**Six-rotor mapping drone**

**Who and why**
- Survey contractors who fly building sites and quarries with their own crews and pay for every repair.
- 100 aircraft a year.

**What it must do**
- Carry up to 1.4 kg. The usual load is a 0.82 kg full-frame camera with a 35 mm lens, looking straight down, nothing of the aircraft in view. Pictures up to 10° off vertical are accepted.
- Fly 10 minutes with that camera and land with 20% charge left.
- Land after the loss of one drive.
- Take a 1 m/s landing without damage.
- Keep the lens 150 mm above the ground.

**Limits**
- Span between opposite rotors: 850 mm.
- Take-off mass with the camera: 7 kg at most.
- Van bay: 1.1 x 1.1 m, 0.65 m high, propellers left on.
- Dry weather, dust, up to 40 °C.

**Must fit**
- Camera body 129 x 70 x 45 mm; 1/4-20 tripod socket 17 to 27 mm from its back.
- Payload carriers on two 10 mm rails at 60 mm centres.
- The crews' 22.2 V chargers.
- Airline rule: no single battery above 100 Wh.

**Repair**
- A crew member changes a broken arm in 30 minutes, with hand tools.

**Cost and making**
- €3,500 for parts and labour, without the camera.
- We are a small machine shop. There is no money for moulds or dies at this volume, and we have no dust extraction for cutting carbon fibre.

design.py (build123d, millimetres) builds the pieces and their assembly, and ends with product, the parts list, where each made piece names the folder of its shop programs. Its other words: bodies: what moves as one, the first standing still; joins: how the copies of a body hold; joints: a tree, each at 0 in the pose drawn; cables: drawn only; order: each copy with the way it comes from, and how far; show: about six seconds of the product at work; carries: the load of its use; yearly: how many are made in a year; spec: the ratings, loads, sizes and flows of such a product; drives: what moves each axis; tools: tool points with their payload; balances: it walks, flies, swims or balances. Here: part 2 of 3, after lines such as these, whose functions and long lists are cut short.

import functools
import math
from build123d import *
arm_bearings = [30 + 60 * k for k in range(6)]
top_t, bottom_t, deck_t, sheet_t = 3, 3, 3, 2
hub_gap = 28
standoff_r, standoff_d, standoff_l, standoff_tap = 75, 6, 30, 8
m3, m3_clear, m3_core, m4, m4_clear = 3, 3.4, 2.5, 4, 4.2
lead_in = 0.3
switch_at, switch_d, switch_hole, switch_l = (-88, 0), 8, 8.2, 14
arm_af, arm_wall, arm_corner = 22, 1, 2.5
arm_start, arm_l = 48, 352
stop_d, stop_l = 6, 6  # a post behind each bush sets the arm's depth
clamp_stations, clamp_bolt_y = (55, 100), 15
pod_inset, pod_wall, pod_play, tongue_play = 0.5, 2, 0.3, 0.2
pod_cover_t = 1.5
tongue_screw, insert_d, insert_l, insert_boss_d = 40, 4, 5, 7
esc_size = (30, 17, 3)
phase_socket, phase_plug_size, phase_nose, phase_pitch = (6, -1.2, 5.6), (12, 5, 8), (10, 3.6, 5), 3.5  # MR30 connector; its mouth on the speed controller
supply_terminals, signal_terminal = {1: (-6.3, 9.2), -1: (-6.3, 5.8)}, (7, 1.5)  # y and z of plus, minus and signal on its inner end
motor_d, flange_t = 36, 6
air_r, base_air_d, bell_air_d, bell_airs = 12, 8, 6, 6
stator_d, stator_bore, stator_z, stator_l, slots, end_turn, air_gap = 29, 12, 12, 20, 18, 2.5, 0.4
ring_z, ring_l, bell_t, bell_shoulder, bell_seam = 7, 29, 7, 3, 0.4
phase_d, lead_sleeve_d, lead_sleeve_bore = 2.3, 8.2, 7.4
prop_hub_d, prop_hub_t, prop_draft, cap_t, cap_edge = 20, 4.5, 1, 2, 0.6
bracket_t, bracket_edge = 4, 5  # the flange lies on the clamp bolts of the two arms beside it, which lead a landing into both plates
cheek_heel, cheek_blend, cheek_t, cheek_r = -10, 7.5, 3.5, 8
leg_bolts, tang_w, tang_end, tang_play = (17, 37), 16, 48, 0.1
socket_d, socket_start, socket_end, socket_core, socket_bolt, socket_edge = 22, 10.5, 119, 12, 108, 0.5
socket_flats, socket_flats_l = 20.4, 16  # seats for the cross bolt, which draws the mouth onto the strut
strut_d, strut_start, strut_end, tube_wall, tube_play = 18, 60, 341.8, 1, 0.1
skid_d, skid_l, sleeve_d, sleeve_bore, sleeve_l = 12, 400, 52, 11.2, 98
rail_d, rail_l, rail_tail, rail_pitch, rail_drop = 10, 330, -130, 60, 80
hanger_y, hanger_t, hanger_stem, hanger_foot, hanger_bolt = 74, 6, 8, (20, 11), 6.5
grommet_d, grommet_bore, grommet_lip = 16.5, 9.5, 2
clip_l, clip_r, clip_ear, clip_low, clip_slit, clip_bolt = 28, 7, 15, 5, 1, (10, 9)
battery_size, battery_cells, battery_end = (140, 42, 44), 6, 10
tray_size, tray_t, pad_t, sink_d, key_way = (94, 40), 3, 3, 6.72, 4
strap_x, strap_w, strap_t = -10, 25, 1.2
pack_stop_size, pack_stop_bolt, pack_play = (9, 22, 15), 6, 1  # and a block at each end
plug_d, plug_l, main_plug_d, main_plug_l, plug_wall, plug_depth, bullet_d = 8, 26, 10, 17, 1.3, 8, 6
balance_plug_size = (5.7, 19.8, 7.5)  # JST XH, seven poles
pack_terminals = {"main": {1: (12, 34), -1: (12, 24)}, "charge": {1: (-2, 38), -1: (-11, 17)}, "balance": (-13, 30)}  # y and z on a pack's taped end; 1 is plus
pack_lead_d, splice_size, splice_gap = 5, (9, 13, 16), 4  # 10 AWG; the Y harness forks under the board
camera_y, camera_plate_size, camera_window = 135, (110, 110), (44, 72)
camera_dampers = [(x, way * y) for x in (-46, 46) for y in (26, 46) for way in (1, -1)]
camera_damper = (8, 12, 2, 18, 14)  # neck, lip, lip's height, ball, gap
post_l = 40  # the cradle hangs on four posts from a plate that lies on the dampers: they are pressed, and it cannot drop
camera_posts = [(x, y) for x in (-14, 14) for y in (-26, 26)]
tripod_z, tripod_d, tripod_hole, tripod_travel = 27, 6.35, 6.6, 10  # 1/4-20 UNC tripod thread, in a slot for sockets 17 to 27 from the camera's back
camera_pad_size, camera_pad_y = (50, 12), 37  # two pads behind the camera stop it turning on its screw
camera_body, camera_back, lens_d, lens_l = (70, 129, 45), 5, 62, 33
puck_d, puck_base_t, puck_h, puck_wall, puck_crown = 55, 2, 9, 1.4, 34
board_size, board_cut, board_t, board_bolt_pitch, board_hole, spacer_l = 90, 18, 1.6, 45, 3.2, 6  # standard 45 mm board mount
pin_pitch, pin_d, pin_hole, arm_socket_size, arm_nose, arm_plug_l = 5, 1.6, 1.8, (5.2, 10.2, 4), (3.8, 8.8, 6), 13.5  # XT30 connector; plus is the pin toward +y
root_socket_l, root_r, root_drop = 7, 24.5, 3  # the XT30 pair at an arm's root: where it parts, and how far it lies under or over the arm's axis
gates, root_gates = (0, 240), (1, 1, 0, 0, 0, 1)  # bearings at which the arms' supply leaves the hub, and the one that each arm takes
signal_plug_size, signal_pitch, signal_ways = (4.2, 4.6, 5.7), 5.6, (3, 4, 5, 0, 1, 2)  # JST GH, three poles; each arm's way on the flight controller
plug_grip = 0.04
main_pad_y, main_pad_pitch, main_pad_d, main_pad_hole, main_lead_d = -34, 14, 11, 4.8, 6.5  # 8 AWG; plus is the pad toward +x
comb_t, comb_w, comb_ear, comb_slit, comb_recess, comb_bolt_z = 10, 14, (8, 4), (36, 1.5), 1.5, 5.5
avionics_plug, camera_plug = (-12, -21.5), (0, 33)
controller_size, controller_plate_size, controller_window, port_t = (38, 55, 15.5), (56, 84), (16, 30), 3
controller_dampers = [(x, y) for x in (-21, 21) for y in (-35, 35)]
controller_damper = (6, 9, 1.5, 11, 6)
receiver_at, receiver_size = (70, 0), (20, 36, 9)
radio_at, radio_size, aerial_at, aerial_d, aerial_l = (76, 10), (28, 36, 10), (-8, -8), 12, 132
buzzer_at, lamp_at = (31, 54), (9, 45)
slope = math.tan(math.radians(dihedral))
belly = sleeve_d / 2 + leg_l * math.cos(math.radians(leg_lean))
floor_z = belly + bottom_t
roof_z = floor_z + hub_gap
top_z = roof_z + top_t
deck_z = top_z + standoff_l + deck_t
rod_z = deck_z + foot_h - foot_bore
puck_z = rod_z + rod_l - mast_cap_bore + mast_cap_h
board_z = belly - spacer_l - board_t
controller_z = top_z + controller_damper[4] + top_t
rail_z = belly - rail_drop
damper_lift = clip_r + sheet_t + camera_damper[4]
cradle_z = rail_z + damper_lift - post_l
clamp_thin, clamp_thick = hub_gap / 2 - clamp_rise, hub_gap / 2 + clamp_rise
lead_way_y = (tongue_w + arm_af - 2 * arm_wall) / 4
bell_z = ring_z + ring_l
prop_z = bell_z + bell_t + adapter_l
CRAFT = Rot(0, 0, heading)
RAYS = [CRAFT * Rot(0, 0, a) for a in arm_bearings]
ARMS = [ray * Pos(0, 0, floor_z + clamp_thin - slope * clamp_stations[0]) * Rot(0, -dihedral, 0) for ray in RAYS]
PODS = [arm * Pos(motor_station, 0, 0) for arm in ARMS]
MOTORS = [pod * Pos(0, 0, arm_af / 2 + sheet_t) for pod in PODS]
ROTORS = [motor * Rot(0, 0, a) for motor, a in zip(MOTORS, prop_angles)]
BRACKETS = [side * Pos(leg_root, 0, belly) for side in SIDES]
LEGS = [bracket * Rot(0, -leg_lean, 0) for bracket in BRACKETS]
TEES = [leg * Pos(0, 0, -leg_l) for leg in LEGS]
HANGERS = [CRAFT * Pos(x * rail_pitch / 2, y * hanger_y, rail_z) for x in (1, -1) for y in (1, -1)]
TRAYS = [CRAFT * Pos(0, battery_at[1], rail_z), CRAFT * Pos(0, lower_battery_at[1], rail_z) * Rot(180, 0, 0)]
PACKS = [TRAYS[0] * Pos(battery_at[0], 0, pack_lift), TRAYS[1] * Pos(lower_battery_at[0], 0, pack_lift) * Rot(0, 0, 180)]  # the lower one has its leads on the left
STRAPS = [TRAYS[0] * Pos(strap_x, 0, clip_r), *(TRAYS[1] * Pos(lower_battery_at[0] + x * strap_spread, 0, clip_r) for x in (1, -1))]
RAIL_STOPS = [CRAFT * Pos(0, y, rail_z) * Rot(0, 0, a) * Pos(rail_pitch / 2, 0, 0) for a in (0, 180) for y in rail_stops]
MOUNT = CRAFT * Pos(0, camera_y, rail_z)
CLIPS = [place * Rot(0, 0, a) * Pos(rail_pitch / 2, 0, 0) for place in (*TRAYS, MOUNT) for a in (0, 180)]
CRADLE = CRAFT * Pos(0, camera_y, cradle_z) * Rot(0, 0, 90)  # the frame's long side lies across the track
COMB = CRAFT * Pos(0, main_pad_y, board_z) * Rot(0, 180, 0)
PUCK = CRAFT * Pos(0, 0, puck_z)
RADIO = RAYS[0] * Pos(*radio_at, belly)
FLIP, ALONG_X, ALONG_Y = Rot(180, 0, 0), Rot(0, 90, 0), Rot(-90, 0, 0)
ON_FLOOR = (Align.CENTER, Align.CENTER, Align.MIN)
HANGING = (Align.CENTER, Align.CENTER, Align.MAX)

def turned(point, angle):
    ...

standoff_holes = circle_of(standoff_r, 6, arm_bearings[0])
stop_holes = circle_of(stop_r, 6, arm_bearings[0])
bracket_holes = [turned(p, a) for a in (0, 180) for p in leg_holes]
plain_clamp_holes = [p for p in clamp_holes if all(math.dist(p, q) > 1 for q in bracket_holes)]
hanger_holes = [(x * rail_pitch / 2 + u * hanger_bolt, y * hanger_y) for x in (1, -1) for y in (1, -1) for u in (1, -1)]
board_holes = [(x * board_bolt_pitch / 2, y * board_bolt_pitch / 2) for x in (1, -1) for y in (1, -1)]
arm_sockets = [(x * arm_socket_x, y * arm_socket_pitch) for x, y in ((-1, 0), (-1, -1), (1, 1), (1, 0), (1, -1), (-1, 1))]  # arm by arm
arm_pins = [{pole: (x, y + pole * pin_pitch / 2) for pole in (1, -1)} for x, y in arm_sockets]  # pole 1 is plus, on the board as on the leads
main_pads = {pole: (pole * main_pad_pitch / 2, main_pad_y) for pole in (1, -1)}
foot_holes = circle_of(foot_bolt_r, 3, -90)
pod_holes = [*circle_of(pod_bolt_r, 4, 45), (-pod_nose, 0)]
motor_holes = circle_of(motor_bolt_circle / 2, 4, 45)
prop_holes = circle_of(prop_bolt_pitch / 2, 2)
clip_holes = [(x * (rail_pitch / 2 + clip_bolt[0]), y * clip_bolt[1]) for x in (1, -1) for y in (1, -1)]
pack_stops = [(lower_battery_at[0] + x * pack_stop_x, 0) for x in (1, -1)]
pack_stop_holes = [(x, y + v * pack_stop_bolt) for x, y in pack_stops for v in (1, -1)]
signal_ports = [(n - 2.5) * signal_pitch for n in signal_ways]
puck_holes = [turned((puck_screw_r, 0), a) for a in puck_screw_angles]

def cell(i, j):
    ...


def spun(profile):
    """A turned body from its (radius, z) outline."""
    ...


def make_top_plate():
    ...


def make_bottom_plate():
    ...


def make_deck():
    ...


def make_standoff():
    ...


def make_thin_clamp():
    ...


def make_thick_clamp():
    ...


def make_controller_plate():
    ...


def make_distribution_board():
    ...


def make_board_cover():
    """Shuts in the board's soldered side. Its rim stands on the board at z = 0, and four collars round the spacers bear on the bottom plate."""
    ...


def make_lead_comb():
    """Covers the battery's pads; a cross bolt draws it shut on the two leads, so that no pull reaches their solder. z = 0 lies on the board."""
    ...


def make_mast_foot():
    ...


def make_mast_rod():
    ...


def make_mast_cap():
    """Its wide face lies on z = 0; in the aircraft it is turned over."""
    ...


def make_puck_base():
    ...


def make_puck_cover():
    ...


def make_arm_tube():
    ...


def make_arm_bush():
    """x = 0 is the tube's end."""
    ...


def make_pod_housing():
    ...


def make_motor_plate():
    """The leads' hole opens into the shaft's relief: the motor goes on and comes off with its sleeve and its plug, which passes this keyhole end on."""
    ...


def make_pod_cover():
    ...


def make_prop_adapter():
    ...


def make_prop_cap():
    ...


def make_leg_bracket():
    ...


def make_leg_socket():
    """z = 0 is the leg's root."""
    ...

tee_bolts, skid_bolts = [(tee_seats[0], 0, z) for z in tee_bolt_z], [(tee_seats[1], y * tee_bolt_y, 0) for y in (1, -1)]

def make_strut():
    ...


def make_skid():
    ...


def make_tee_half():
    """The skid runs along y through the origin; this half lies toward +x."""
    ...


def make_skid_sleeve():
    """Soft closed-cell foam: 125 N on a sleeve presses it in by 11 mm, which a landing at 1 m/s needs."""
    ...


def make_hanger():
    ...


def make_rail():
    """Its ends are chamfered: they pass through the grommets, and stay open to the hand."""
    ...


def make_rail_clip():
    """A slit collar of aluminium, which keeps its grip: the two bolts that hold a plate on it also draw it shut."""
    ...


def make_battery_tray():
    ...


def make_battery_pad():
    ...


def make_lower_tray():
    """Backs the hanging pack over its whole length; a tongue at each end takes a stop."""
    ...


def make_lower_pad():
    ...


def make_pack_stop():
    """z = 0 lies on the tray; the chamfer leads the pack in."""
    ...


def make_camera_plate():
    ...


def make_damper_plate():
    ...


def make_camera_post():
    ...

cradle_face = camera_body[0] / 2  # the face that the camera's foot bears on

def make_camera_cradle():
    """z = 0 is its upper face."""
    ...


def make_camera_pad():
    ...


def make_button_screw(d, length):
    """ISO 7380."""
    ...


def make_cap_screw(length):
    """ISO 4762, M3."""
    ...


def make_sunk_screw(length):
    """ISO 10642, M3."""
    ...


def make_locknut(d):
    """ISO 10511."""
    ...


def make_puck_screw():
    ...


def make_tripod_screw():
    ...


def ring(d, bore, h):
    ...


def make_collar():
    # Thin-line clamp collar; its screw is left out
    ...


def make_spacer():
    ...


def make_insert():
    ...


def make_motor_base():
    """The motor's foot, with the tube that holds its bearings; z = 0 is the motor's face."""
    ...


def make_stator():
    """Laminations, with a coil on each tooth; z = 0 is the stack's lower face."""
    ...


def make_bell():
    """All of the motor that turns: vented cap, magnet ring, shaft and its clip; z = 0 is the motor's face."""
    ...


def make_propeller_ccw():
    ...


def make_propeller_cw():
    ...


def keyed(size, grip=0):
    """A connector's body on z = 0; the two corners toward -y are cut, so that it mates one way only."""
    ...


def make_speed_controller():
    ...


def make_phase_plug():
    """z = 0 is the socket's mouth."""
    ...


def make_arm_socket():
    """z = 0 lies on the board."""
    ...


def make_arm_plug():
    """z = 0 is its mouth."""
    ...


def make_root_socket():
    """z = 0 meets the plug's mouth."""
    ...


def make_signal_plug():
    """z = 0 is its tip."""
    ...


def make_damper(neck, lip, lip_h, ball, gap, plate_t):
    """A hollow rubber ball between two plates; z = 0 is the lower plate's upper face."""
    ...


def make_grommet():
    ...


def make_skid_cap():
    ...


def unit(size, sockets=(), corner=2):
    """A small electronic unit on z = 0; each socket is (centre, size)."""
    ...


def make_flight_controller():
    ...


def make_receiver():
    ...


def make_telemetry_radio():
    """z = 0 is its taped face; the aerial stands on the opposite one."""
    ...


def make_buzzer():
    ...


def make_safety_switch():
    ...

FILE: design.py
def make_switch_nut():
    """ISO 4035."""
    with BuildPart() as part:
        with BuildSketch():
            RegularPolygon(6.5, 6, major_radius=False)
            Circle(switch_d / 2, mode=Mode.SUBTRACT)
        extrude(amount=4)
    return part.part


def make_satellite_receiver():
    with BuildPart() as part:
        Cylinder(19, 2.6, align=ON_FLOOR)
        Box(25, 25, 6.6, align=ON_FLOOR)  # patch aerial
    return part.part


def make_battery():
    """Six pouch cells, one on another, in a clear sleeve; the taped end covers their tabs."""
    length, width, h = battery_size
    with BuildPart() as part:
        with BuildSketch(Plane.YZ.offset(-length / 2)):
            with Locations((0, h / 2)), GridLocations(0, h / battery_cells, 1, battery_cells):
                RectangleRounded(width, h / battery_cells, 2.5)
        extrude(amount=length - battery_end)
        with Locations((length / 2, 0, 0)):
            Box(battery_end, width, h, align=(Align.MAX, Align.CENTER, Align.MIN))
        fillet(part.faces().sort_by(Axis.X)[-1].edges(), 5)
    return part.part


def make_strap():
    """z = 0 is the tray's underside."""
    width, h = battery_size[1], battery_size[2] + tray_t + pad_t
    with BuildPart() as part:
        with BuildSketch(Plane.YZ):
            with Locations((0, h / 2)):
                RectangleRounded(width + 2 * strap_t, h + 2 * strap_t, strap_t + 0.5)
                RectangleRounded(width, h, 0.5, mode=Mode.SUBTRACT)
        extrude(amount=strap_w / 2, both=True)
    return part.part


def make_plug(d, length):
    """Twin housing of bullets, d apart; the leads enter at z = 0."""
    r = d / 2 - 0.1
    with BuildPart() as part:
        with Locations((0, d / 2), (0, -d / 2)):
            add(spun([(0, 0), (r - 0.7, 0), (r, 2), (r, length / 2), (r - 0.5, length / 2 + 1), (r - 0.5, length), (r - plug_wall, length), (r - plug_wall, length - plug_depth), (0, length - plug_depth)]))
        with Locations((0, 0, 2)):
            Box(5, d, length / 2 - 2, align=ON_FLOOR)
    return part.part


def make_main_socket():
    """The same housing, with two sleeves that enter a pack's plug. They shroud the contacts, which are live as soon as the other pack is plugged in."""
    # Contacts and key are left out
    r, top = main_plug_d / 2 - 0.1 - plug_wall + plug_grip / 2, main_plug_l + plug_depth - 1
    with BuildPart() as part:
        add(make_plug(main_plug_d, main_plug_l))
        with Locations((0, main_plug_d / 2), (0, -main_plug_d / 2)):
            add(spun([(0, 1), (r, 1), (r, top - lead_in), (r - lead_in, top), (bullet_d / 2, top), (bullet_d / 2, main_plug_l), (0, main_plug_l)]))
    return part.part


def make_balance_plug():
    """The leads enter at z = 0."""
    return keyed(balance_plug_size)


def make_lead_splice():
    """One lead enters at z = 0, and two leave below."""
    w, l, h = splice_size
    with BuildPart() as part:
        with BuildSketch():
            SlotOverall(l, w, rotation=90)
        extrude(amount=-h)
        chamfer(part.edges().filter_by(Plane.XY), 1)
    return part.part


def make_camera():
    """Full-frame body that looks straight down; z = 0 is the cradle's upper face."""
    h, w, depth = camera_body
    with BuildPart() as part:
        with BuildSketch(Plane.XY.offset(-camera_back)):
            with Locations((0, 10)):
                RectangleRounded(h, w, 8)
            Polygon((-h / 2, -24), (-h / 2, 24), (-h / 2 - 24, 14), (-h / 2 - 24, -14), align=None)  # viewfinder
        extrude(amount=-depth)
        with BuildSketch(Plane.XY.offset(-camera_back - depth)):  # grip
            with Locations((0, w / 2 - 6)):
                RectangleRounded(h - 4, 28, 12)
        extrude(amount=-22)
        with Locations(Pos(0, 0, -camera_back - depth) * FLIP):
            r = lens_d / 2
            add(spun([(0, 0), (r + 2, 0), (r + 2, 8), (r, 9), (r, lens_l - 4), (r - 3, lens_l), (r - 8, lens_l), (r - 14, lens_l - 4), (0, lens_l - 3)]))
        with Locations(Pos(h / 2, 0, -tripod_z) * ALONG_X):
            Cylinder(tripod_d / 2, 6, align=HANGING, mode=Mode.SUBTRACT)
    return part.part


def at(points, z=0, place=CRAFT):
    return [place * Pos(x, y, z) for x, y in points]


MAIN_PLUGS = [CRAFT * Pos(104, -83, 270) * Rot(0, 0, 24) * Rot(-75, 0, 0) * Rot(0, 0, -90), CRAFT * Pos(-88, 1, 226) * ALONG_X * Rot(0, 0, -90)]
CHARGE_PLUGS = [CRAFT * Pos(145, -115, 273) * Rot(0, 108, 0), CRAFT * Pos(-96, -88, 227) * Rot(0, 0, -40) * ALONG_X * Rot(0, 0, -90)]
BALANCE_PLUGS = [CRAFT * Pos(124, -126, 300) * Rot(0, 108, 0) * Rot(0, 0, -45), CRAFT * Pos(-122, -50, 198) * Rot(0, 170, 0) * Rot(0, 0, 90)]
SPLICES = {pole: CRAFT * Pos(x, y, board_z - comb_t - splice_gap) for pole, (x, y) in main_pads.items()}
root_levels = [floor_z + clamp_thin - slope * (clamp_stations[0] - arm_start) + (2 * gate - 1) * root_drop for gate in root_gates]
ROOTS = [ray * Pos(root_r, 0, z) * ALONG_X * Rot(0, 0, 180) for ray, z in zip(RAYS, root_levels)]
SIGNAL_SEATS = [Pos((port_t - controller_size[0]) / 2, y, controller_size[2] / 2) * Rot(0, -90, 0) for y in signal_ports]
SIGNAL_PLUGS = [CRAFT * Pos(0, 0, controller_z) * seat for seat in SIGNAL_SEATS]
PHASE_MOUTH = Pos(*phase_socket) * ALONG_X * Rot(0, 0, 90)
ARM_SOCKETS = [CRAFT * Pos(x, y, board_z) * Rot(0, 180, 0) for x, y in arm_sockets]
cover_z = -arm_af / 2 - pod_cover_t
cheek_y = (tang_w + tang_play) / 2 + cheek_t

if __name__ == "__main__":
    screw, nut3, nut4 = functools.cache(make_button_screw), make_locknut(m3), make_locknut(m4)
    standoff, thin, thick = make_standoff(), make_thin_clamp(), make_thick_clamp()
    arm_tube, housing, motor_plate, cover, esc = make_arm_tube(), make_pod_housing(), make_motor_plate(), make_pod_cover(), make_speed_controller()
    base, stator, bell, insert = make_motor_base(), make_stator(), make_bell(), make_insert()
    phase_plug, arm_socket, arm_plug, main_plug = make_phase_plug(), make_arm_socket(), make_arm_plug(), make_plug(main_plug_d, main_plug_l)
    root_socket, signal_plug, main_socket, splice = make_root_socket(), make_signal_plug(), make_main_socket(), make_lead_splice()
    battery, strap, pack_stop, charge_plug, balance_plug = make_battery(), make_strap(), make_pack_stop(), make_plug(plug_d, plug_l), make_balance_plug()
    adapter, cap, ccw, cw = make_prop_adapter(), make_prop_cap(), make_propeller_ccw(), make_propeller_cw()
    bracket, socket, strut, tee, skid, sleeve, skid_cap = make_leg_bracket(), make_leg_socket(), make_strut(), make_tee_half(), make_skid(), make_skid_sleeve(), make_skid_cap()
    hanger, grommet, rail, clip = make_hanger(), make_grommet(), make_rail(), make_rail_clip()
    bush, stop, camera_post = make_arm_bush(), ring(stop_d, m3, stop_l), make_camera_post()
    collar, camera_pad, sunk_screw = make_collar(), make_camera_pad(), make_sunk_screw(22)
    lead_sleeve = ring(lead_sleeve_d, lead_sleeve_bore, sheet_t + flange_t + 0.5)
    small_damper, large_damper = make_damper(*controller_damper, top_t), make_damper(*camera_damper, sheet_t)
    spacer, puck_screw, clamp_bolt, bracket_bolt = make_spacer(), make_puck_screw(), make_cap_screw(40), make_cap_screw(45)
    assembly = Compound(children=[
        CRAFT * Pos(0, 0, belly) * make_bottom_plate(),  # Bottom plate-1
        CRAFT * Pos(0, 0, roof_z) * make_top_plate(),  # Top plate-1
        CRAFT * Pos(0, 0, deck_z - deck_t) * make_deck(),  # Deck-1
        *[p * standoff for p in at(standoff_holes[1:5], top_z)],  # Standoff
        *[p * standoff for p in at(standoff_holes[::5], top_z)],  # Blue standoff
        *[p * FLIP * screw(m3, 8) for p in at(standoff_holes, roof_z)],  # Standoff screw
        *[p * screw(m3, 8) for p in at(standoff_holes, deck_z)],  # Deck screw
        *[ray * p * thin for ray in RAYS for p in (Pos(clamp_stations[0], 0, floor_z), Pos(clamp_stations[1], 0, roof_z) * Rot(0, 180, 0))],  # Thin clamp
        *[ray * p * thick for ray in RAYS for p in (Pos(clamp_stations[1], 0, floor_z), Pos(clamp_stations[0], 0, roof_z) * Rot(0, 180, 0))],  # Thick clamp
        *[p * clamp_bolt for p in at(plain_clamp_holes, top_z)],  # Clamp bolt
        *[p * FLIP * nut3 for p in at(plain_clamp_holes, belly)],  # Clamp nut
        *[p * stop for p in at(stop_holes, floor_z)],  # Arm stop
        *[p * FLIP * screw(m3, 8) for p in at(stop_holes, belly)],  # Stop screw
        *[arm * Pos(arm_start, 0, 0) * arm_tube for arm in ARMS],  # Arm tube
        *[arm * Pos(arm_start, 0, 0) * bush for arm in ARMS],  # Arm bush
        *[p * arm_plug for p in ROOTS],  # Root plug
        *[p * root_socket for p in ROOTS],  # Root socket
        *[pod * housing for pod in PODS],  # Pod housing
        *[pod * Pos(-tongue_screw, 0, arm_wall + tongue_play / 2 - arm_af / 2) * FLIP * insert for pod in PODS],  # Pod insert
        *[pod * Pos(0, 0, arm_af / 2) * motor_plate for pod in PODS],  # Motor plate
        *[pod * Pos(0, 0, cover_z) * cover for pod in PODS],  # Pod cover
        *[pod * Pos(0, 0, -arm_af / 2) * esc for pod in PODS],  # Speed controller
        *[pod * Pos(0, 0, -arm_af / 2) * PHASE_MOUTH * phase_plug for pod in PODS],  # Phase plug
        *[p * screw(m3, 32) for motor in MOTORS for p in at(pod_holes, 0, motor)],  # Pod bolt
        *[p * FLIP * nut3 for pod in PODS for p in at(pod_holes, cover_z, pod)],  # Pod nut
        *[pod * Pos(-tongue_screw, 0, cover_z) * FLIP * screw(m3, 8) for pod in PODS],  # Tongue screw
        *[motor * base for motor in MOTORS],  # Motor base
        *[p * FLIP * screw(m3, 8) for motor in MOTORS for p in at(motor_holes, -sheet_t, motor)],  # Motor screw
        *[motor * Pos(air_r, 0, -sheet_t) * lead_sleeve for motor in MOTORS],  # Lead sleeve
        *[motor * Pos(0, 0, stator_z) * stator for motor in MOTORS],  # Stator
        *[rotor * bell for rotor in ROTORS],  # Bell
        *[rotor * Pos(0, 0, bell_z + bell_t) * adapter for rotor in ROTORS[::2]],  # Gold adapter
        *[rotor * Pos(0, 0, bell_z + bell_t) * adapter for rotor in ROTORS[1::2]],  # Silver adapter
        *[rotor * Pos(0, 0, prop_z) * ccw for rotor in ROTORS[::2]],  # Propeller CCW
        *[rotor * Pos(0, 0, prop_z) * cw for rotor in ROTORS[1::2]],  # Propeller CW
        *[rotor * Pos(0, 0, prop_z + prop_hub_t) * cap for rotor in ROTORS],  # Prop cap
        *[p * screw(m3, 25) for rotor in ROTORS for p in at(prop_holes, prop_z + prop_hub_t + cap_t, rotor)],  # Prop screw
        *[p * bracket for p in BRACKETS],  # Leg bracket
        *[p * bracket_bolt for p in at(bracket_holes, top_z)],  # Bracket bolt
        *[p * FLIP * nut3 for p in at(bracket_holes, belly - bracket_t)],  # Bracket nut
        *[leg * socket for leg in LEGS],  # Leg socket
        *[leg * Pos(0, -cheek_y, -s) * ALONG_Y * FLIP * screw(m4, 30) for leg in LEGS for s in leg_bolts],  # Leg bolt
        *[leg * Pos(0, cheek_y, -s) * ALONG_Y * nut4 for leg in LEGS for s in leg_bolts],  # Leg nut
        *[leg * Pos(0, 0, -strut_end) * strut for leg in LEGS],  # Strut
        *[leg * Pos(-socket_flats / 2, 0, -socket_bolt) * ALONG_X * FLIP * screw(m3, 30) for leg in LEGS],  # Socket bolt
        *[leg * Pos(socket_flats / 2, 0, -socket_bolt) * ALONG_X * nut3 for leg in LEGS],  # Socket nut
        *[p * Rot(0, 0, a) * tee for p in TEES for a in (0, 180)],  # Tee half
        *[p * Pos(*b) * ALONG_X * screw(m3, 30) for p in TEES for b in tee_bolts],  # Tee bolt
        *[p * Pos(*b) * ALONG_X * screw(m3, 25) for p in TEES for b in skid_bolts],  # Skid bolt
        *[p * Rot(0, 0, 180) * Pos(*b) * ALONG_X * nut3 for p in TEES for b in tee_bolts + skid_bolts],  # Tee nut
        *[p * ALONG_Y * Pos(0, 0, -skid_l / 2) * skid for p in TEES],  # Skid
        *[p * Rot(0, 0, a) * ALONG_Y * Pos(0, 0, skid_l / 2 - sleeve_l) * sleeve for p in TEES for a in (0, 180)],  # Skid sleeve
        *[p * Rot(0, 0, a) * ALONG_Y * Pos(0, 0, skid_l / 2) * skid_cap for p in TEES for a in (0, 180)],  # Skid cap
        *[p * hanger for p in HANGERS],  # Hanger
        *[p * screw(m3, 8) for p in at(hanger_holes, floor_z)],  # Hanger screw
        *[p * ALONG_Y * grommet for p in HANGERS],  # Grommet
        *[CRAFT * Pos(x * rail_pitch / 2, rail_tail, rail_z) * ALONG_Y * rail for x in (1, -1)],  # Rail
        *[p * Rot(0, 0, a) * ALONG_Y * Pos(0, 0, hanger_t / 2 + grommet_lip) * collar for p, a in zip(HANGERS, (180, 0, 180, 0))],  # Rail collar
        *[p * Pos(rail_d / 2, 0, 0) * ALONG_X * screw(m3, 16) for p in RAIL_STOPS],  # Rail stop bolt
        *[p * Pos(-rail_d / 2, 0, 0) * ALONG_X * FLIP * nut3 for p in RAIL_STOPS],  # Rail stop nut
        *[p * clip for p in CLIPS],  # Rail clip
        *[p * sunk_screw for place in TRAYS for p in at(clip_holes, clip_r + tray_t, place)],  # Tray bolt
        *[p * screw(m3, 20) for p in at(clip_holes, clip_r + sheet_t, MOUNT)],  # Clip bolt
        *[p * FLIP * nut3 for place in (*TRAYS, MOUNT) for p in at(clip_holes, -clip_low, place)],  # Clip nut
        TRAYS[0] * Pos(0, 0, clip_r) * make_battery_tray(),  # Battery tray-1
        TRAYS[0] * Pos(0, 0, clip_r + tray_t) * make_battery_pad(),  # Battery pad-1
        TRAYS[1] * Pos(0, 0, clip_r) * make_lower_tray(),  # Lower tray-1
        TRAYS[1] * Pos(0, 0, clip_r + tray_t) * make_lower_pad(),  # Lower pad-1
        *[p * pack_stop for p in at(pack_stops, clip_r + tray_t, TRAYS[1])],  # Pack stop
        *[p * screw(m3, 25) for p in at(pack_stop_holes, clip_r + tray_t + pack_stop_size[2], TRAYS[1])],  # Pack stop bolt
        *[p * FLIP * nut3 for p in at(pack_stop_holes, clip_r, TRAYS[1])],  # Pack stop nut
        PACKS[0] * battery,  # Battery-1
        PACKS[1] * battery,  # Lower battery-1
        *[p * strap for p in STRAPS],  # Battery strap
        *[p * main_plug for p in MAIN_PLUGS],  # Main plug
        *[p * Pos(0, 0, 2 * main_plug_l) * FLIP * main_socket for p in MAIN_PLUGS],  # Main socket
        *[p * splice for p in SPLICES.values()],  # Lead splice
        *[p * charge_plug for p in CHARGE_PLUGS],  # Charge plug
        *[p * balance_plug for p in BALANCE_PLUGS],  # Balance plug
        MOUNT * Pos(0, 0, clip_r) * make_camera_plate(),  # Camera plate-1
        *[p * large_damper for p in at(camera_dampers, clip_r + sheet_t, MOUNT)],  # Camera damper
        MOUNT * Pos(0, 0, damper_lift) * make_damper_plate(),  # Damper plate-1
        *[p * camera_post for p in at(camera_posts, damper_lift - post_l, MOUNT)],  # Camera post
        *[p * screw(m3, 8) for p in at(camera_posts, damper_lift + sheet_t, MOUNT)],  # Post screw
        *[p * FLIP * screw(m3, 8) for p in at(camera_posts, damper_lift - post_l - sheet_t, MOUNT)],  # Cradle screw
        CRADLE * make_camera_cradle(),  # Camera cradle-1
        *[CRADLE * Pos(0, y * camera_pad_y, -camera_back) * camera_pad for y in (1, -1)],  # Camera pad
        CRADLE * make_camera(),  # Camera-1
        CRADLE * Pos(cradle_face + sheet_t, 0, -tripod_z) * ALONG_X * make_tripod_screw(),  # Tripod screw-1
        CRAFT * Pos(0, 0, belly - spacer_l) * Rot(0, 180, 0) * make_distribution_board(),  # Distribution board-1
        *[p * spacer for p in at(board_holes, belly - spacer_l)],  # Board spacer
        CRAFT * Pos(0, 0, belly - spacer_l) * make_board_cover(),  # Board cover-1
        *[p * arm_socket for p in ARM_SOCKETS],  # Arm socket
        *[p * Pos(0, 0, arm_socket_size[2]) * arm_plug for p in ARM_SOCKETS],  # Arm plug
        COMB * make_lead_comb(),  # Lead comb-1
        COMB * Pos(0, comb_w / 2, comb_bolt_z) * ALONG_Y * screw(m3, 20),  # Comb bolt-1
        COMB * Pos(0, -comb_w / 2, comb_bolt_z) * ALONG_Y * FLIP * nut3,  # Comb nut-1
        *[p * screw(m3, 20) for p in at(board_holes, floor_z)],  # Board bolt
        *[CRAFT * Pos(x, y, board_z - comb_ear[1] * (y < 0)) * FLIP * nut3 for x, y in board_holes],  # Board nut
        RADIO * FLIP * make_telemetry_radio(),  # Telemetry radio-1
        *[p * small_damper for p in at(controller_dampers, top_z)],  # Controller damper
        CRAFT * Pos(0, 0, controller_z - top_t) * make_controller_plate(),  # Controller plate-1
        CRAFT * Pos(0, 0, controller_z) * make_flight_controller(),  # Flight controller-1
        *[p * signal_plug for p in SIGNAL_PLUGS],  # Signal plug
        CRAFT * Pos(*receiver_at, top_z) * make_receiver(),  # Receiver-1
        CRAFT * Pos(*buzzer_at, top_z) * make_buzzer(),  # Buzzer-1
        CRAFT * Pos(*switch_at, top_z) * make_safety_switch(),  # Safety switch-1
        CRAFT * Pos(*switch_at, roof_z) * FLIP * make_switch_nut(),  # Switch nut-1
        CRAFT * Pos(*lamp_at, deck_z) * unit((30, 15, 5)),  # Status lamp-1
        CRAFT * Pos(0, 0, deck_z) * make_mast_foot(),  # Mast foot-1
        *[p * FLIP * screw(m3, 8) for p in at(foot_holes, deck_z - deck_t)],  # Foot screw
        CRAFT * Pos(0, 0, rod_z) * make_mast_rod(),  # Mast rod-1
        PUCK * FLIP * make_mast_cap(),  # Mast cap-1
        PUCK * make_puck_base(),  # Puck base-1
        PUCK * Pos(0, 0, puck_base_t) * make_satellite_receiver(),  # Satellite receiver-1
        PUCK * Pos(0, 0, puck_base_t) * make_puck_cover(),  # Puck cover-1
        *[p * FLIP * puck_screw for p in at(puck_holes, 0, PUCK)],  # Puck screw
    ])


def copies(name, k, count=1):
    """The names of the k-th set of a piece's copies."""
    return [f"{name}-{k * count + n + 1}" for n in range(count)]


def spot(place, *point):
    return [round(v, 2) for v in (place * Pos(*point)).position]


def way(place, *vector):
    return [round(v, 5) for v in (place * Pos(*vector)).position - place.position]


def made(folder, material, finish, **more):
    return {"folder": folder, "material": material, "finish": finish, **more}


def bought(name, material, finish, grams, **more):
    return {"bought": name, "material": material, "finish": finish, "grams": grams, **more}


def lead(d, finish, *corners, bend=4):
    """A cable along straight runs, its corners rounded with so many diameters as far as the runs allow."""
    points = [Vector(c) for c in corners]
    runs = [b - a for a, b in zip(points, points[1:])]
    wants = [0, *(bend * d * math.tan(math.radians(a.get_angle(b)) / 2) for a, b in zip(runs, runs[1:])), 0]
    shares = [min(1, run.length / (a + b or 1)) for run, a, b in zip(runs, wants, wants[1:])]
    stops = [(points[0], runs[0])]
    for k in range(1, len(runs)):
        cut = wants[k] * min(shares[k - 1], shares[k])
        stops += [(points[k] - runs[k - 1].normalized() * cut, runs[k - 1]), (points[k] + runs[k].normalized() * cut, runs[k])]
    stops.append((points[-1], runs[-1]))
    stops = [s for s, after in zip(stops, [*stops[1:], None]) if not after or (after[0] - s[0]).length > 0.5]
    return {"d": d, "finish": finish, "through": [["frame", [round(v, 2) for v in p], [round(v, 4) for v in run.normalized()]] for p, run in stops]}


def craft(*points):
    return [spot(CRAFT, *p) for p in points]


def arm_supply(k, pole):
    """One 16 AWG lead, plus (1) or minus (-1), from its terminal on a speed controller through the arm to the same pole of the root plug.
    Both pass one side of the tongue, so that the plug can be threaded."""
    (terminal_y, terminal_z), z = supply_terminals[pole], 2 * pole - 2
    terminal = [spot(PODS[k], u, terminal_y, terminal_z - arm_af / 2) for u in (-esc_size[0] / 2, -19)]
    root = [spot(ROOTS[k], 0, pole * pin_pitch / 2, arm_plug_l + u) for u in (30, 0)]
    return lead(3, "black silicone", *terminal, *(spot(PODS[k], u, -lead_way_y, z) for u in (-26, -90)), *root, bend=9)


def hub_supply(k, pole):
    """The same pole from the root socket across the hub, out between two clamps and round a loop to the board's plug. The six leads of a gate lie side by side, then one above another."""
    (x, y), gate = arm_pins[k][pole], gates[root_gates[k]]
    right, n = x > 0, sorted(p[1] for pair in arm_pins for p in pair.values() if p[0] == x).index(y)
    s, turn, middle = n - 2.5, math.radians(arm_bearings[k] - gate), floor_z + hub_gap / 2
    lane, pin = 3.2 * s, -pole * pin_pitch / 2
    root = [spot(ROOTS[k], 0, -pin, -root_socket_l), spot(RAYS[k], (lane - pin * math.cos(turn)) / math.sin(turn), pin, root_levels[k])]
    hub = [(*turned((r, across), gate), z) for r, across, z in ((26, lane, root_levels[k]), (56, 2.5 * s, middle + 2.5 * s), (108, 0, middle + 4 * s))]
    low = plug_z - 11 - 3.2 * (5 - n if right else n)
    if right:
        loop = [(126, 12 + s, 356 + 3 * s), (150 + 3.5 * s, 24 + s, 330 + 2 * s), (156 + 3.5 * s, 10 - s, 280 - 2 * s), (124 + 4 * s, 46, 280 - 2 * s), (102 + 2 * s, 64 + s, low), (x, 58, low)]
    else:
        loop = [(-84, -106 - s, 350 + 3.5 * s), (-106 - 5.5 * s, -118 - 3.5 * s, 316 + 2 * s), (-94 - 2.5 * s, -142 - 3 * s, 278 - 2 * s), (-98 - 4 * s, -100, 278 - s), (-103 - 4 * s, -52, low), (x, -40, low)]
    return lead(3, "black silicone", *root, *craft(*hub, *loop, (x, y, low), (x, y, plug_z)), bend=9)


def arm_signal(k):
    """Through the arm, up through the hatch and round the controller's plate to its own plug."""
    y, z = signal_ports[k], top_z + 2.5
    terminal = [spot(PODS[k], u, signal_terminal[0], signal_terminal[1] - arm_af / 2) for u in (-esc_size[0] / 2, -17.5)]
    inside = [*terminal, *(spot(PODS[k], u, lead_way_y, -2) for u in (-24.5, -90)), *(spot(ARMS[k], u, 5.2, 5) for u in (70, 42)), spot(RAYS[k], 28, 0, z)]
    across = [(-18, y, z)] * (abs(y) < 2 * signal_pitch)
    return lead(1.5, "white plastic", *inside, *craft(*across, (-40, y, z), (-40, y, port_z)), spot(SIGNAL_PLUGS[k], 0, 0, signal_plug_size[2]))


def phase(k, n):
    """One 18 AWG lead of a motor, n from -1 to 1. It loops round the pod, so that the plug reaches 40 below the open housing."""
    y, z, turn = 2.35 * n, 1.6 + 2.4 * n, 16.4
    tail = (phase_socket[0] - phase_plug_size[2], phase_socket[1] - n * phase_pitch, phase_socket[2] - arm_af / 2)
    corners = [(air_r, y, z), (air_r, turn, z), (-air_r, turn, z - 4.6), (-air_r, *tail[1:]), tail]
    return lead(phase_d, "black silicone", spot(MOTORS[k], air_r, y, stator_z - end_turn), *(spot(PODS[k], *p) for p in corners), bend=3)


def pack_end(k, terminal, out):
    """Where a lead leaves a pack, and a point so far out from there."""
    return [spot(PACKS[k], battery_size[0] / 2 + u, *terminal) for u in (0, out)]

def pack_leads(pole):
    """Plus (1) or minus (-1) of each pack, to its own main plug and to its own charging plug."""
    finish, main, charge = "red silicone" if pole > 0 else "black silicone", pack_terminals["main"][pole], pack_terminals["charge"][pole]
    bullet, charge_bullet = pole * main_plug_d / 2, pole * plug_d / 2
    upper_main = [*pack_end(0, main, 14 + 2 * pole), *craft((84 + 2 * pole, -112 - 2 * pole, 284 + 4 * pole)), *(spot(MAIN_PLUGS[0], 0, bullet, z) for z in (-24 - 3 * pole, 0))]
    lower_main = [*pack_end(1, main, 18), *(spot(MAIN_PLUGS[1], 0, bullet, z) for z in (-24, 0))]
    upper_charge = [*pack_end(0, charge, 20 - 4 * pole), *(spot(CHARGE_PLUGS[0], 0, charge_bullet, z) for z in (-16, 0))]
    lower_charge = [*pack_end(1, charge, 20), *(spot(CHARGE_PLUGS[1], 0, charge_bullet, z) for z in (-16, 0))]
    return [lead(pack_lead_d, finish, *corners, bend=3.2) for corners in (upper_main, lower_main, upper_charge, lower_charge)]


def balance_lead(k):
    """Seven cores, from the ends of a pack's six cells."""
    return lead(4, "black silicone", *pack_end(k, pack_terminals["balance"], (24, 32)[k]), *(spot(BALANCE_PLUGS[k], 0, 0, z) for z in (-12, 0)))


def y_harness(pole):
    """Plus (1) or minus (-1): a 10 AWG branch from each pack's socket to the splice, and one 8 AWG lead from there through the comb to the board."""
    (x, y), fork, splice_z = main_pads[pole], pack_lead_d / 2 + 0.1, board_z - comb_t - splice_gap - splice_size[2]
    upper, lower = ([spot(plug, 0, pole * main_plug_d / 2, 2 * main_plug_l + u) for u in (0, out)] for plug, out in zip(MAIN_PLUGS, (24 + 3 * pole, 54 + x)))
    low = splice_z - 20 + 4 * pole
    upper += craft((46, y - fork, low), (x, y - fork, low), (x, y - fork, splice_z))
    lower += craft((x, 1, 266), (x, y + fork, 298), (x, y + fork, splice_z))
    return [*(lead(pack_lead_d, "black silicone", *corners, bend=3.2) for corners in (upper, lower)), lead(main_lead_d, "black silicone", spot(SPLICES[pole], 0, 0, 0), *craft((x, y, board_z)))]


plug_z = board_z - arm_socket_size[2] - arm_plug_l
port_z, port_x, port_y = controller_z + controller_size[2] / 2, (controller_size[0] + port_t) / 2, (controller_size[1] + port_t) / 2
camera_port = (camera_y - cradle_face, cradle_z - camera_back - 10)
supply_cell, radio_cell, trigger_cell, switch_cell, mast_cell, lamp_cell = cell(-2, -5), cell(0, 6), cell(-6, 6), cell(-6, 1), cell(-1, 2), cell(-3, 4)
lower_radio_cell, lower_trigger_cell = cell(0, 5), cell(-5, 5)

# Rails of supply
#   22.2 V, 91 A at full throttle and 114 A while speeding up: two packs (112 A each), each by 10 AWG leads and its own 6 mm plug (150 A) to a Y harness,
#   which joins them in parallel; from its splices 8 AWG leads to the distribution board (130 A).
#   To each speed controller 15 A, 19 A while speeding up: a 30 A fuse on the board and two 16 AWG leads, with a keyed XT30 pair at the board and one at the arm's root. A shorted arm drops out, and five rotors land the aircraft.
#   5 V, 1.5 A: a converter on the board with a 2 A fuse, by the orange lead, which also carries the battery's voltage reading, to the flight controller.
#   12 V, 1 A: a second such converter, by its own lead, to the camera's battery adapter.
# The speed controllers limit the windings to 16 A, and 20 A while speeding up; without that limit the six draw 128 A, which the supply bears too. Electric braking is switched off.
# At the limit a rotor turns 6,500 rpm and lifts 21 N. Hover takes 4,500 rpm and about 780 W in all, which the 200 Wh of the packs give for 12 minutes.
# Each pack is unplugged and charged alone: its protection and thermistor act on its own charging lead, and its balance lead shows the charger every cell.
# Only packs within 0.1 V of each other are plugged in together. In flight the flight controller lands on low voltage or spent charge.
# Each motor hangs on its speed controller by three phase leads and a keyed MR30 plug, and has neither brake nor encoder; a signal lead, plugged into the flight controller, brings the throttle and reports the current.
# Receiver, telemetry radio, satellite receiver and camera trigger each have one lead of several cores to the flight controller; lamp, buzzer and safety switch two wires.
# Until the safety switch is pressed, the flight controller gives no throttle; pulling the two main plugs cuts the drives.
cables = [
    *[phase(k, n) for k in range(6) for n in (-1, 0, 1)],
    *[supply(k, pole) for supply in (arm_supply, hub_supply) for k in range(6) for pole in (1, -1)],
    *[arm_signal(k) for k in range(6)],
    *pack_leads(1), *pack_leads(-1), balance_lead(0), balance_lead(1), *y_harness(1), *y_harness(-1),
    lead(3, "orange plastic", *craft((*avionics_plug, board_z), (*avionics_plug, 320), (*supply_cell, 320), (*supply_cell, port_z + 2), (-38, -18, port_z), (-port_x, -18, port_z))),
    lead(2.5, "black plastic", *craft((*camera_plug, board_z), (*camera_plug, camera_port[1]), (-32, 72, camera_port[1]), (-32, *camera_port))),
    lead(2, "black plastic", *craft((-10, port_y, port_z), (-10, 48, port_z), (*trigger_cell, port_z), (*trigger_cell, roof_z - 5), (*lower_trigger_cell, floor_z + 5), (*lower_trigger_cell, 300), (-16, 48, 280), (-16, 48, camera_port[1]), (-40, 70, camera_port[1]), (-40, *camera_port))),
    lead(2, "black plastic", spot(RADIO, -10, radio_size[1] / 2, -6), *craft((*lower_radio_cell, belly - 6), (*lower_radio_cell, floor_z + 5), (*radio_cell, roof_z - 5), (*radio_cell, port_z), (8, 48, port_z), (8, port_y, port_z))),
    *[cable for side, colour in ((0.8, "red plastic"), (-0.8, "black plastic")) for cable in (
        lead(1.3, colour, *craft(*[(x + side, y - side, z) for x, y, z in ((*switch_at, top_z - switch_l), (*switch_at, top_z - 22), (*switch_cell, top_z - 22), (*switch_cell, port_z), (-36, 18, port_z))], (-port_x, 18 - side, port_z))),
        lead(1.3, colour, *craft((buzzer_at[0], buzzer_at[1] - 8, top_z + 5 + side), (32, 34, top_z + 5 + side), (33, 18, port_z + side), (port_x, 18, port_z + side))),
        lead(1.3, colour, *craft(*[(x + side, y + side, z) for x, y, z in ((lamp_at[0] - 16, 46, deck_z + 3), (*lamp_cell, deck_z + 3), (*lamp_cell, port_z + 4), (-4, 40, port_z))], (side - 4, port_y, port_z))))],
    lead(2.5, "orange plastic", *craft((receiver_at[0] - 11, 0, top_z + 4.5), (46, 0, top_z + 4.5), (32, 0, port_z), (port_x, 0, port_z))),
    lead(2.6, "black plastic", *craft(*[(0, y, puck_z + 3.6) for y in (-19, -28, -40)], (-4, -40, 540), (6, -6, 502), (5, 8, 462), (*mast_cell, 428), (*mast_cell, controller_z + controller_size[2] + 1)), bend=24),
    # The receiver's two aerials, one standing free and one tied to a standoff.
    lead(1.6, "grey plastic", *craft((receiver_at[0], -6, top_z + 9), (receiver_at[0], -9, 399), (88, -19, 398))),
    lead(1.6, "grey plastic", *craft((receiver_at[0] - 6, -18, top_z + 6), (50, -30, 391), (34, -63, 392), (3, -standoff_r + 2, 392))),
]

LAMINATE, ALLOY, HARD_ALLOY, TUBE_ALLOY = "phenolic laminate", "aluminium 6061-T6", "aluminium 7075-T6", "aluminium 6063-T6"
CARBON, WEAVE, BLADE, BLACK, NYLON = "#35322f plastic", "#2a2926 anodised", "#4b433e plastic", "#151517 anodised", "#161618 plastic"
BLACK_STEEL = {"finish": "blackened steel"}
MOTOR = "brushless outrunner motor 36 x 43, balanced, 380 rpm/V, 22.2 V 16.25 A 405 W"
PACK = "lithium polymer battery 6S 22.2 V 4500 mAh 25C with protection, thermistor and balance lead"


def tapped(*ends, male=False, d=m3, pitch=0.5):
    return [{"male": male, "d": d, "pitch": pitch, "from": list(a), "to": list(b)} for a, b in ends]


pieces = {
    "Bottom plate": made("bottom_plate", LAMINATE, CARBON),
    "Top plate": made("top_plate", LAMINATE, CARBON),
    "Deck": made("deck", LAMINATE, CARBON),
    "Standoff": made("standoff", ALLOY, BLACK),
    "Blue standoff": made("standoff", ALLOY, "#16324f anodised"),
    "Thin clamp": made("thin_clamp", ALLOY, BLACK),
    "Thick clamp": made("thick_clamp", ALLOY, BLACK),
    "Arm tube": made("arm_tube", TUBE_ALLOY, WEAVE),
    "Arm bush": made("arm_bush", "PA12", NYLON),
    "Pod housing": made("pod_housing", "PA12", NYLON),
    "Motor plate": made("motor_plate", LAMINATE, CARBON),
    "Pod cover": made("pod_cover", LAMINATE, CARBON),
    "Gold adapter": made("prop_adapter", ALLOY, "#b5701f anodised"),
    "Silver adapter": made("prop_adapter", ALLOY, "aluminium"),
    "Prop cap": made("prop_cap", ALLOY, "aluminium"),
    "Leg bracket": made("leg_bracket", ALLOY, BLACK),
    "Leg socket": made("leg_socket", ALLOY, BLACK),
    "Strut": made("strut", ALLOY, WEAVE),
    "Tee half": made("tee_half", "PA12", NYLON),
    "Skid": made("skid", ALLOY, WEAVE),
    "Skid sleeve": made("skid_sleeve", "foam", "#262626 foam"),
    "Hanger": made("hanger", ALLOY, BLACK),
    "Rail": made("rail", ALLOY, WEAVE),
    "Rail clip": made("rail_clip", ALLOY, BLACK),
    "Battery tray": made("battery_tray", LAMINATE, CARBON),
    "Battery pad": made("battery_pad", "rubber", "black rubber"),
    "Lower tray": made("lower_tray", LAMINATE, CARBON),
    "Lower pad": made("lower_pad", "rubber", "black rubber"),
    "Pack stop": made("pack_stop", "PA12", NYLON),
    "Camera plate": made("camera_plate", LAMINATE, CARBON),
    "Damper plate": made("damper_plate", LAMINATE, CARBON),
    "Camera post": made("camera_post", ALLOY, BLACK),
    "Camera cradle": made("camera_cradle", "aluminium 5052-H32", BLACK),
    "Camera pad": made("camera_pad", "rubber", "black rubber"),
    "Distribution board": made("distribution_board", "FR4", "black plastic"),
    "Board cover": made("board_cover", "PA12", NYLON),
    "Lead comb": made("lead_comb", "PA12", NYLON),
    "Controller plate": made("controller_plate", LAMINATE, CARBON),
    "Mast foot": made("mast_foot", ALLOY, BLACK),
    "Mast rod": made("mast_rod", HARD_ALLOY, WEAVE),
    "Mast cap": made("mast_cap", ALLOY, BLACK),
    "Puck base": made("puck_base", "PA12", NYLON),
    "Puck cover": made("puck_cover", "PA12", "#f6f4f0 plastic"),
    **{name: {"bought": f"ISO7380 {size}", **BLACK_STEEL} for name, size in {
        "Standoff screw": "M3x8", "Deck screw": "M3x8", "Foot screw": "M3x8", "Tongue screw": "M3x8", "Motor screw": "M3x8", "Hanger screw": "M3x8",
        "Stop screw": "M3x8", "Post screw": "M3x8", "Cradle screw": "M3x8", "Board bolt": "M3x20", "Comb bolt": "M3x20", "Clip bolt": "M3x20", "Skid bolt": "M3x25",
        "Rail stop bolt": "M3x16", "Pack stop bolt": "M3x25", "Tee bolt": "M3x30", "Socket bolt": "M3x30", "Pod bolt": "M3x32", "Leg bolt": "M4x30"}.items()},
    **{f"{name} nut": {"bought": "ISO10511 M3", **BLACK_STEEL} for name in ("Clamp", "Pod", "Bracket", "Socket", "Tee", "Clip", "Board", "Comb", "Rail stop", "Pack stop")},
    "Prop screw": {"bought": "ISO7380 M3x25", "finish": "stainless steel"},
    "Clamp bolt": {"bought": "ISO4762 M3x40", **BLACK_STEEL},
    "Bracket bolt": {"bought": "ISO4762 M3x45", **BLACK_STEEL},
    "Tray bolt": {"bought": "ISO10642 M3x22", **BLACK_STEEL},
    "Leg nut": {"bought": "ISO10511 M4", **BLACK_STEEL},
    "Puck screw": {"bought": "TAPPING 2.2x6.5"},
    "Pod insert": {"bought": "INSERT M3x5"},
    "Arm stop": bought("threaded round spacer M3 x 6", ALLOY, BLACK, 0.35, threads=tapped(((0, 0, 0), (0, 0, stop_l)))),
    "Motor base": bought(MOTOR, HARD_ALLOY, BLACK, 20, threads=tapped(*[((x, y, 0), (x, y, flange_t)) for x, y in motor_holes])),
    "Stator": bought(MOTOR, "copper", "copper", 62),
    "Bell": bought(MOTOR, HARD_ALLOY, BLACK, 60, threads=tapped(*[((x, y, bell_z + bell_t), (x, y, bell_z)) for x, y in prop_holes])),
    "Propeller CCW": bought("carbon propeller 15 x 5.5, anticlockwise, balanced", "carbon fibre", BLADE, 23),
    "Propeller CW": bought("carbon propeller 15 x 5.5, clockwise, balanced", "carbon fibre", BLADE, 23),
    "Phase plug": bought("keyed three-pole plug MR30, 15 A, 30 A peak", "PA6", "yellow plastic", 1.5),
    "Arm socket": bought("keyed board socket XT30UPB-F, 15 A, 30 A peak", "PA6", "yellow plastic", 1),
    "Arm plug": bought("keyed plug XT30U-M, 15 A, 30 A peak", "PA6", "yellow plastic", 1),
    "Root plug": bought("keyed plug XT30U-M, 15 A, 30 A peak", "PA6", "yellow plastic", 1),
    "Root socket": bought("keyed cable socket XT30U-F, 15 A, 30 A peak", "PA6", "yellow plastic", 1),
    "Signal plug": bought("keyed three-pole plug JST GH", "PA6", "white plastic", 0.1),
    "Lead sleeve": bought("silicone insulating sleeve, 0.4 wall", "silicone", "black rubber", 0.1),
    "Speed controller": bought("brushless speed controller 6S 35 A with current limit, current telemetry and MR30 socket", "FR4", "#1d3a6b plastic", 14),
    "Skid cap": bought("ribbed tube plug for 12 x 1 tube", "rubber", "black rubber", 2),
    "Grommet": bought("rubber grommet 9.5 x 14 x 6", "rubber EPDM", "black rubber", 1.5),
    "Rail collar": bought("thin-line clamp collar 10 x 20 x 5.5", ALLOY, BLACK, 4),
    "Camera damper": bought("ball damper 18 x 14, 400 g", "silicone", "black rubber", 2.5),
    "Controller damper": bought("ball damper 11 x 6, 30 g", "silicone", "#1f4f8a rubber", 0.8),
    "Battery": bought(PACK, "plastic", "#cfc6b2 plastic", 680),
    "Lower battery": bought(PACK + ", blue sleeve", "plastic", "#1c3350 plastic", 680),
    "Battery strap": bought("hook-and-loop strap 25 x 250", "fabric", "#1a1716 fabric", 7),
    "Main plug": bought("keyed 6 mm bullet plug, shrouded, 150 A", "PA6", "#c8202a plastic", 8),
    "Main socket": bought("keyed 6 mm bullet socket, shrouded, 150 A", "PA6", "#c8202a plastic", 8),
    "Charge plug": bought("keyed 4 mm bullet plug, shrouded", "PA6", "#d8242c plastic", 6),
    "Balance plug": bought("keyed seven-pole balance plug JST XH", "PA6", "white plastic", 0.6),
    "Lead splice": bought("crimp splice, 8 AWG to two 10 AWG, in glue-lined heat-shrink, 150 A", "plastic", "black plastic", 4),
    "Camera": bought("50-megapixel full-frame camera with 35 mm pancake lens and 12 V battery adapter", "plastic", "black plastic", 823,
                     threads=tapped(((cradle_face, 0, -tripod_z), (cradle_face - 6, 0, -tripod_z)), d=tripod_d, pitch=1.27)),
    "Tripod screw": bought("camera screw 1/4-20 x 6.5", "stainless steel 304", "stainless steel", 5, threads=tapped(((0, 0, 0), (0, 0, -6.5)), male=True, d=tripod_d, pitch=1.27)),
    "Board spacer": bought("threaded nylon spacer M3 x 6", "PA6", "white plastic", 0.15, threads=tapped(((0, 0, 0), (0, 0, spacer_l)))),  # makes its bolt a stud, so the board comes off from below
    "Telemetry radio": bought("telemetry radio 433 MHz 5 V 0.5 W with whip aerial", "plastic", "black plastic", 42),
    "Flight controller": bought("flight controller 5 V 2 W with gyroscopes, accelerometers and barometer", "plastic", "#2b2630 plastic", 37),
    "Receiver": bought("command receiver 2.4 GHz 5 V", "plastic", "black plastic", 13),
    "Buzzer": bought("piezo buzzer 5 V", "plastic", "black plastic", 3),
    "Safety switch": bought("safety switch, push button M8 x 1, 5 V", "plastic", "#b02020 plastic", 3, threads=tapped(((0, 0, 0), (0, 0, -switch_l)), male=True, d=switch_d, pitch=1)),
    "Switch nut": {"bought": "ISO4035 M8x1"},
    "Status lamp": bought("status lamp module 5 V 0.3 W", "plastic", "white plastic", 5),
    "Satellite receiver": bought("satellite receiver module with compass and patch aerial, 5 V", "FR4", "green plastic", 17),
}


def propeller_of(k):
    return copies(("Gold adapter", "Silver adapter")[k % 2], k // 2) + copies(("Propeller CCW", "Propeller CW")[k % 2], k // 2)


def rotor_of(k):
    return [f"Bell-{k + 1}", *propeller_of(k), f"Prop cap-{k + 1}", *copies("Prop screw", k, 2)]


def put(names, place=None, vector=(0, 0, 1), travel=40, **more):
    names = [names] if isinstance(names, str) else names
    return {"put": names, **({"from": way(place, *vector), "travel": travel} if place else {}), **more}


UP, DOWN, OUT, IN, FORE, AFT = (0, 0, 1), (0, 0, -1), (1, 0, 0), (-1, 0, 0), (0, 1, 0), (0, -1, 0)


def arm_steps(k):
    """The motor has its sleeve and plug on when it is fitted: the plug drops end on through the plate's keyhole.
    The speed controller's two plugs are threaded through bulkhead and tube. The cover goes on last, once the phase plug is mated under the open pod."""
    n, pod = k + 1, PODS[k]
    end_on = {"at": spot(pod * Pos(0, 0, -arm_af / 2) * PHASE_MOUTH, 0, 0, 0), "axis": [round(v / math.sqrt(3), 5) for v in way(pod, 1, 1, 1)], "angle": -120}
    return [
        {"group": f"wired motor {n}", "steps": [put([f"Motor base-{n}", f"Stator-{n}", f"Bell-{n}"]), put(f"Lead sleeve-{n}", pod, DOWN, 15)]},
        {"group": f"motor {n}", "steps": [
            put(f"Motor plate-{n}"), put(f"Phase plug-{n}", turn=end_on, path=[way(pod, 0, -phase_socket[1], 0), way(pod, 0, 0, 40)]),
            put(f"@wired motor {n}", pod, UP, 15), put(copies("Motor screw", k, 4), pod, DOWN, 15, aside={f"Phase plug-{n}": way(pod, -4, -phase_socket[1], 0)})]},
        {"group": f"cover {n}", "steps": [put(f"Pod cover-{n}"), put(f"Speed controller-{n}", pod, UP, 15)]},
        {"group": f"arm {n}", "steps": [
            put(f"Pod housing-{n}"), put(f"Pod insert-{n}", pod, DOWN, 15), put(f"Arm tube-{n}", pod, IN, 50), put(f"Arm bush-{n}", pod, IN, 15),
            put(f"@motor {n}", pod, UP, 30), put(copies("Pod bolt", k, 5), pod, UP, 80),
            put(f"@cover {n}", pod, DOWN, 40, aside={f"Phase plug-{n}": way(pod, -phase_nose[2] - 1, 0, 0)}),
            put(f"Tongue screw-{n}", pod, DOWN, 15), put(copies("Pod nut", k, 5), pod, DOWN, 15)]},
    ]


def tray_steps(k, plate, pad, *more):
    tray = TRAYS[k]
    return {"group": f"tray {k + 1}", "steps": [
        put(plate), put(copies("Rail clip", k, 2), tray, DOWN), put(copies("Tray bolt", k, 4), tray), put(copies("Clip nut", k, 4), tray, DOWN, 15), put(pad, tray), *more]}


def leg_steps(k):
    n, leg = k + 1, LEGS[k]
    halves, sleeves, caps = copies("Tee half", k, 2), copies("Skid sleeve", k, 2), copies("Skid cap", k, 2)
    return [
        {"group": f"leg {n}", "steps": [
            put(halves[0]), put([f"Strut-{n}", f"Skid-{n}"], leg, IN, 25), put(halves[1], leg, IN, 25),
            put(copies("Tee bolt", k, 2) + copies("Skid bolt", k, 2), leg, OUT, 35), put(copies("Tee nut", k, 4), leg, IN, 15),
            put(sleeves[0], leg, FORE, 110), put(sleeves[1], leg, AFT, 110), put(caps[0], leg, FORE, 20), put(caps[1], leg, AFT, 20),
            put(f"Leg socket-{n}", leg, UP, 70), put(f"Socket bolt-{n}", leg, IN, 40), put(f"Socket nut-{n}", leg, OUT, 15)]},
        put(f"@leg {n}", leg, DOWN, 50), put(copies("Leg bolt", k, 2), leg, AFT, 35), put(copies("Leg nut", k, 2), leg, FORE, 10),
    ]


standoffs = copies("Standoff", 0, 4) + copies("Blue standoff", 0, 2)
lower_clamps, upper_clamps = ([f"{name} clamp-{2 * k + n}" for k in range(6) for name in ("Thin", "Thick")] for n in (1, 2))
order = [
    *[step for k in range(6) for step in arm_steps(k)],
    {"group": "top", "steps": [
        put("Top plate-1"), put(standoffs, CRAFT), put(copies("Standoff screw", 0, 6), CRAFT, DOWN, 15), put("Safety switch-1", CRAFT, UP, 30), put("Switch nut-1", CRAFT, DOWN, 20),
        put(copies("Controller damper", 0, 4), CRAFT, UP, 15), put(["Receiver-1", "Buzzer-1"], CRAFT)]},
    {"group": "controller", "steps": [put("Controller plate-1"), put("Flight controller-1", CRAFT)]},
    {"group": "puck", "steps": [put("Puck base-1"), put("Satellite receiver-1", CRAFT), put("Puck cover-1", CRAFT), put(copies("Puck screw", 0, 3), CRAFT, DOWN, 15)]},
    {"group": "deck", "steps": [
        put("Deck-1"), put("Mast foot-1", CRAFT), put(copies("Foot screw", 0, 3), CRAFT, DOWN, 15), put("Status lamp-1", CRAFT),
        put("Mast rod-1", CRAFT), put("Mast cap-1", CRAFT), put("@puck", CRAFT)]},
    tray_steps(0, "Battery tray-1", "Battery pad-1"),
    tray_steps(1, "Lower tray-1", "Lower pad-1", put(copies("Pack stop", 0, 2), TRAYS[1]), put(copies("Pack stop bolt", 0, 4), TRAYS[1]), put(copies("Pack stop nut", 0, 4), TRAYS[1], DOWN, 15)),
    {"group": "mount", "steps": [
        put("Camera plate-1"), put(copies("Rail clip", 2, 2), CRAFT, DOWN), put(copies("Clip bolt", 0, 4), CRAFT), put(copies("Clip nut", 2, 4), CRAFT, DOWN, 15),
        put(copies("Camera damper", 0, 8), CRAFT, UP, 15), put("Damper plate-1", CRAFT), put(copies("Camera post", 0, 4), CRAFT, DOWN, 50), put(copies("Post screw", 0, 4), CRAFT),
        put("Camera cradle-1", CRAFT, DOWN), put(copies("Cradle screw", 0, 4), CRAFT, DOWN, 15), put(copies("Camera pad", 0, 2), CRAFT, DOWN)]},
    # Sockets and Y harness are soldered on the bench, with the comb already threaded on the leads.
    {"group": "comb", "steps": [put("Lead comb-1"), put("Comb bolt-1", CRAFT, FORE, 25), put("Comb nut-1", CRAFT, AFT, 10)]},
    {"group": "board", "steps": [put("Distribution board-1"), put(copies("Arm socket", 0, 6), CRAFT, DOWN, 15)]},
    {"group": "bottom", "steps": [
        put("Bottom plate-1"), put(copies("Arm stop", 0, 6), CRAFT), put(copies("Stop screw", 0, 6), CRAFT, DOWN, 15),
        put(copies("Board bolt", 0, 4), CRAFT), put(copies("Board spacer", 0, 4), CRAFT, DOWN), put("Board cover-1", CRAFT, DOWN),
        put("@board", CRAFT, DOWN), put("@comb", CRAFT, DOWN), put(copies("Board nut", 0, 4), CRAFT, DOWN),
        put(copies("Hanger", 0, 4), CRAFT, DOWN), put(copies("Hanger screw", 0, 8), CRAFT),
        put(["Grommet-1", "Grommet-3"], CRAFT, FORE, 20), put(["Grommet-2", "Grommet-4"], CRAFT, AFT, 20)]},
    # The hub is stacked upside down on its bolts, which locate each clamp half as it comes. A jig holds the arms in their open clamps while all their leads are laid.
    put("@top"), put(copies("Clamp bolt", 0, 16) + copies("Bracket bolt", 0, 8), CRAFT, UP, 50), put(upper_clamps, CRAFT, DOWN, 50),
    *[put(f"@arm {k + 1}", CRAFT, DOWN, 60) for k in range(6)], put(copies("Root plug", 0, 6), CRAFT, DOWN),
    *[put(f"Root socket-{k + 1}", path=[way(RAYS[k], -arm_nose[2] - 0.5, 0, 0), way(CRAFT, 0, 0, -40)]) for k in range(6)],
    # Only then is it closed. To change an arm later: lift deck and controller, pull its root plug through the hatch, slacken its four nuts and draw it out.
    put(lower_clamps, CRAFT, DOWN, 50), put("@bottom", CRAFT, DOWN), put(copies("Leg bracket", 0, 2), CRAFT, DOWN),
    put(copies("Clamp nut", 0, 16), CRAFT, DOWN, 15), put(copies("Bracket nut", 0, 8), CRAFT, DOWN, 60), put(copies("Arm plug", 0, 6), CRAFT, DOWN, 20),
    put("@controller", CRAFT), put(copies("Signal plug", 0, 6), CRAFT, IN, 10),
    *leg_steps(0), *leg_steps(1), put("Telemetry radio-1", CRAFT, DOWN),
    put("@deck", CRAFT), put(copies("Deck screw", 0, 6), CRAFT),
    # Collars, trays and mount go on slack, and are tightened once the aircraft balances.
    put(copies("Rail collar", 0, 4), CRAFT, DOWN), put("@tray 2", CRAFT, DOWN), put(copies("Rail", 0, 2), CRAFT, FORE, 220), put("@tray 1", CRAFT, AFT, 60), put("@mount", CRAFT, FORE, 140),
    *[step for n, stop in enumerate(RAIL_STOPS, 1) for step in (put(f"Rail stop bolt-{n}", stop, OUT, 20), put(f"Rail stop nut-{n}", stop, IN, 8))],
    put("Camera-1", CRAFT, DOWN, 60), put("Tripod screw-1", CRADLE, OUT, 15),
    put(copies("Lead splice", 0, 2), CRAFT, DOWN, 20), put(copies("Main socket", 0, 2), CRAFT, DOWN),
    # Each pack comes with its own three plugs, is strapped on, and is then plugged in.
    put("Battery-1", CRAFT, AFT, 60), put("Lower battery-1", CRAFT, DOWN, 60), put(copies("Battery strap", 0, 3), in_place="tied"),
    put(copies("Charge plug", 0, 2) + copies("Balance plug", 0, 2), CRAFT, DOWN), *[put(f"Main plug-{k + 1}", plug, DOWN, 10) for k, plug in enumerate(MAIN_PLUGS)],
    *[put(name, PODS[k], UP, 30) for k in range(6) for name in (*propeller_of(k), f"Prop cap-{k + 1}", copies("Prop screw", k, 2))],
]
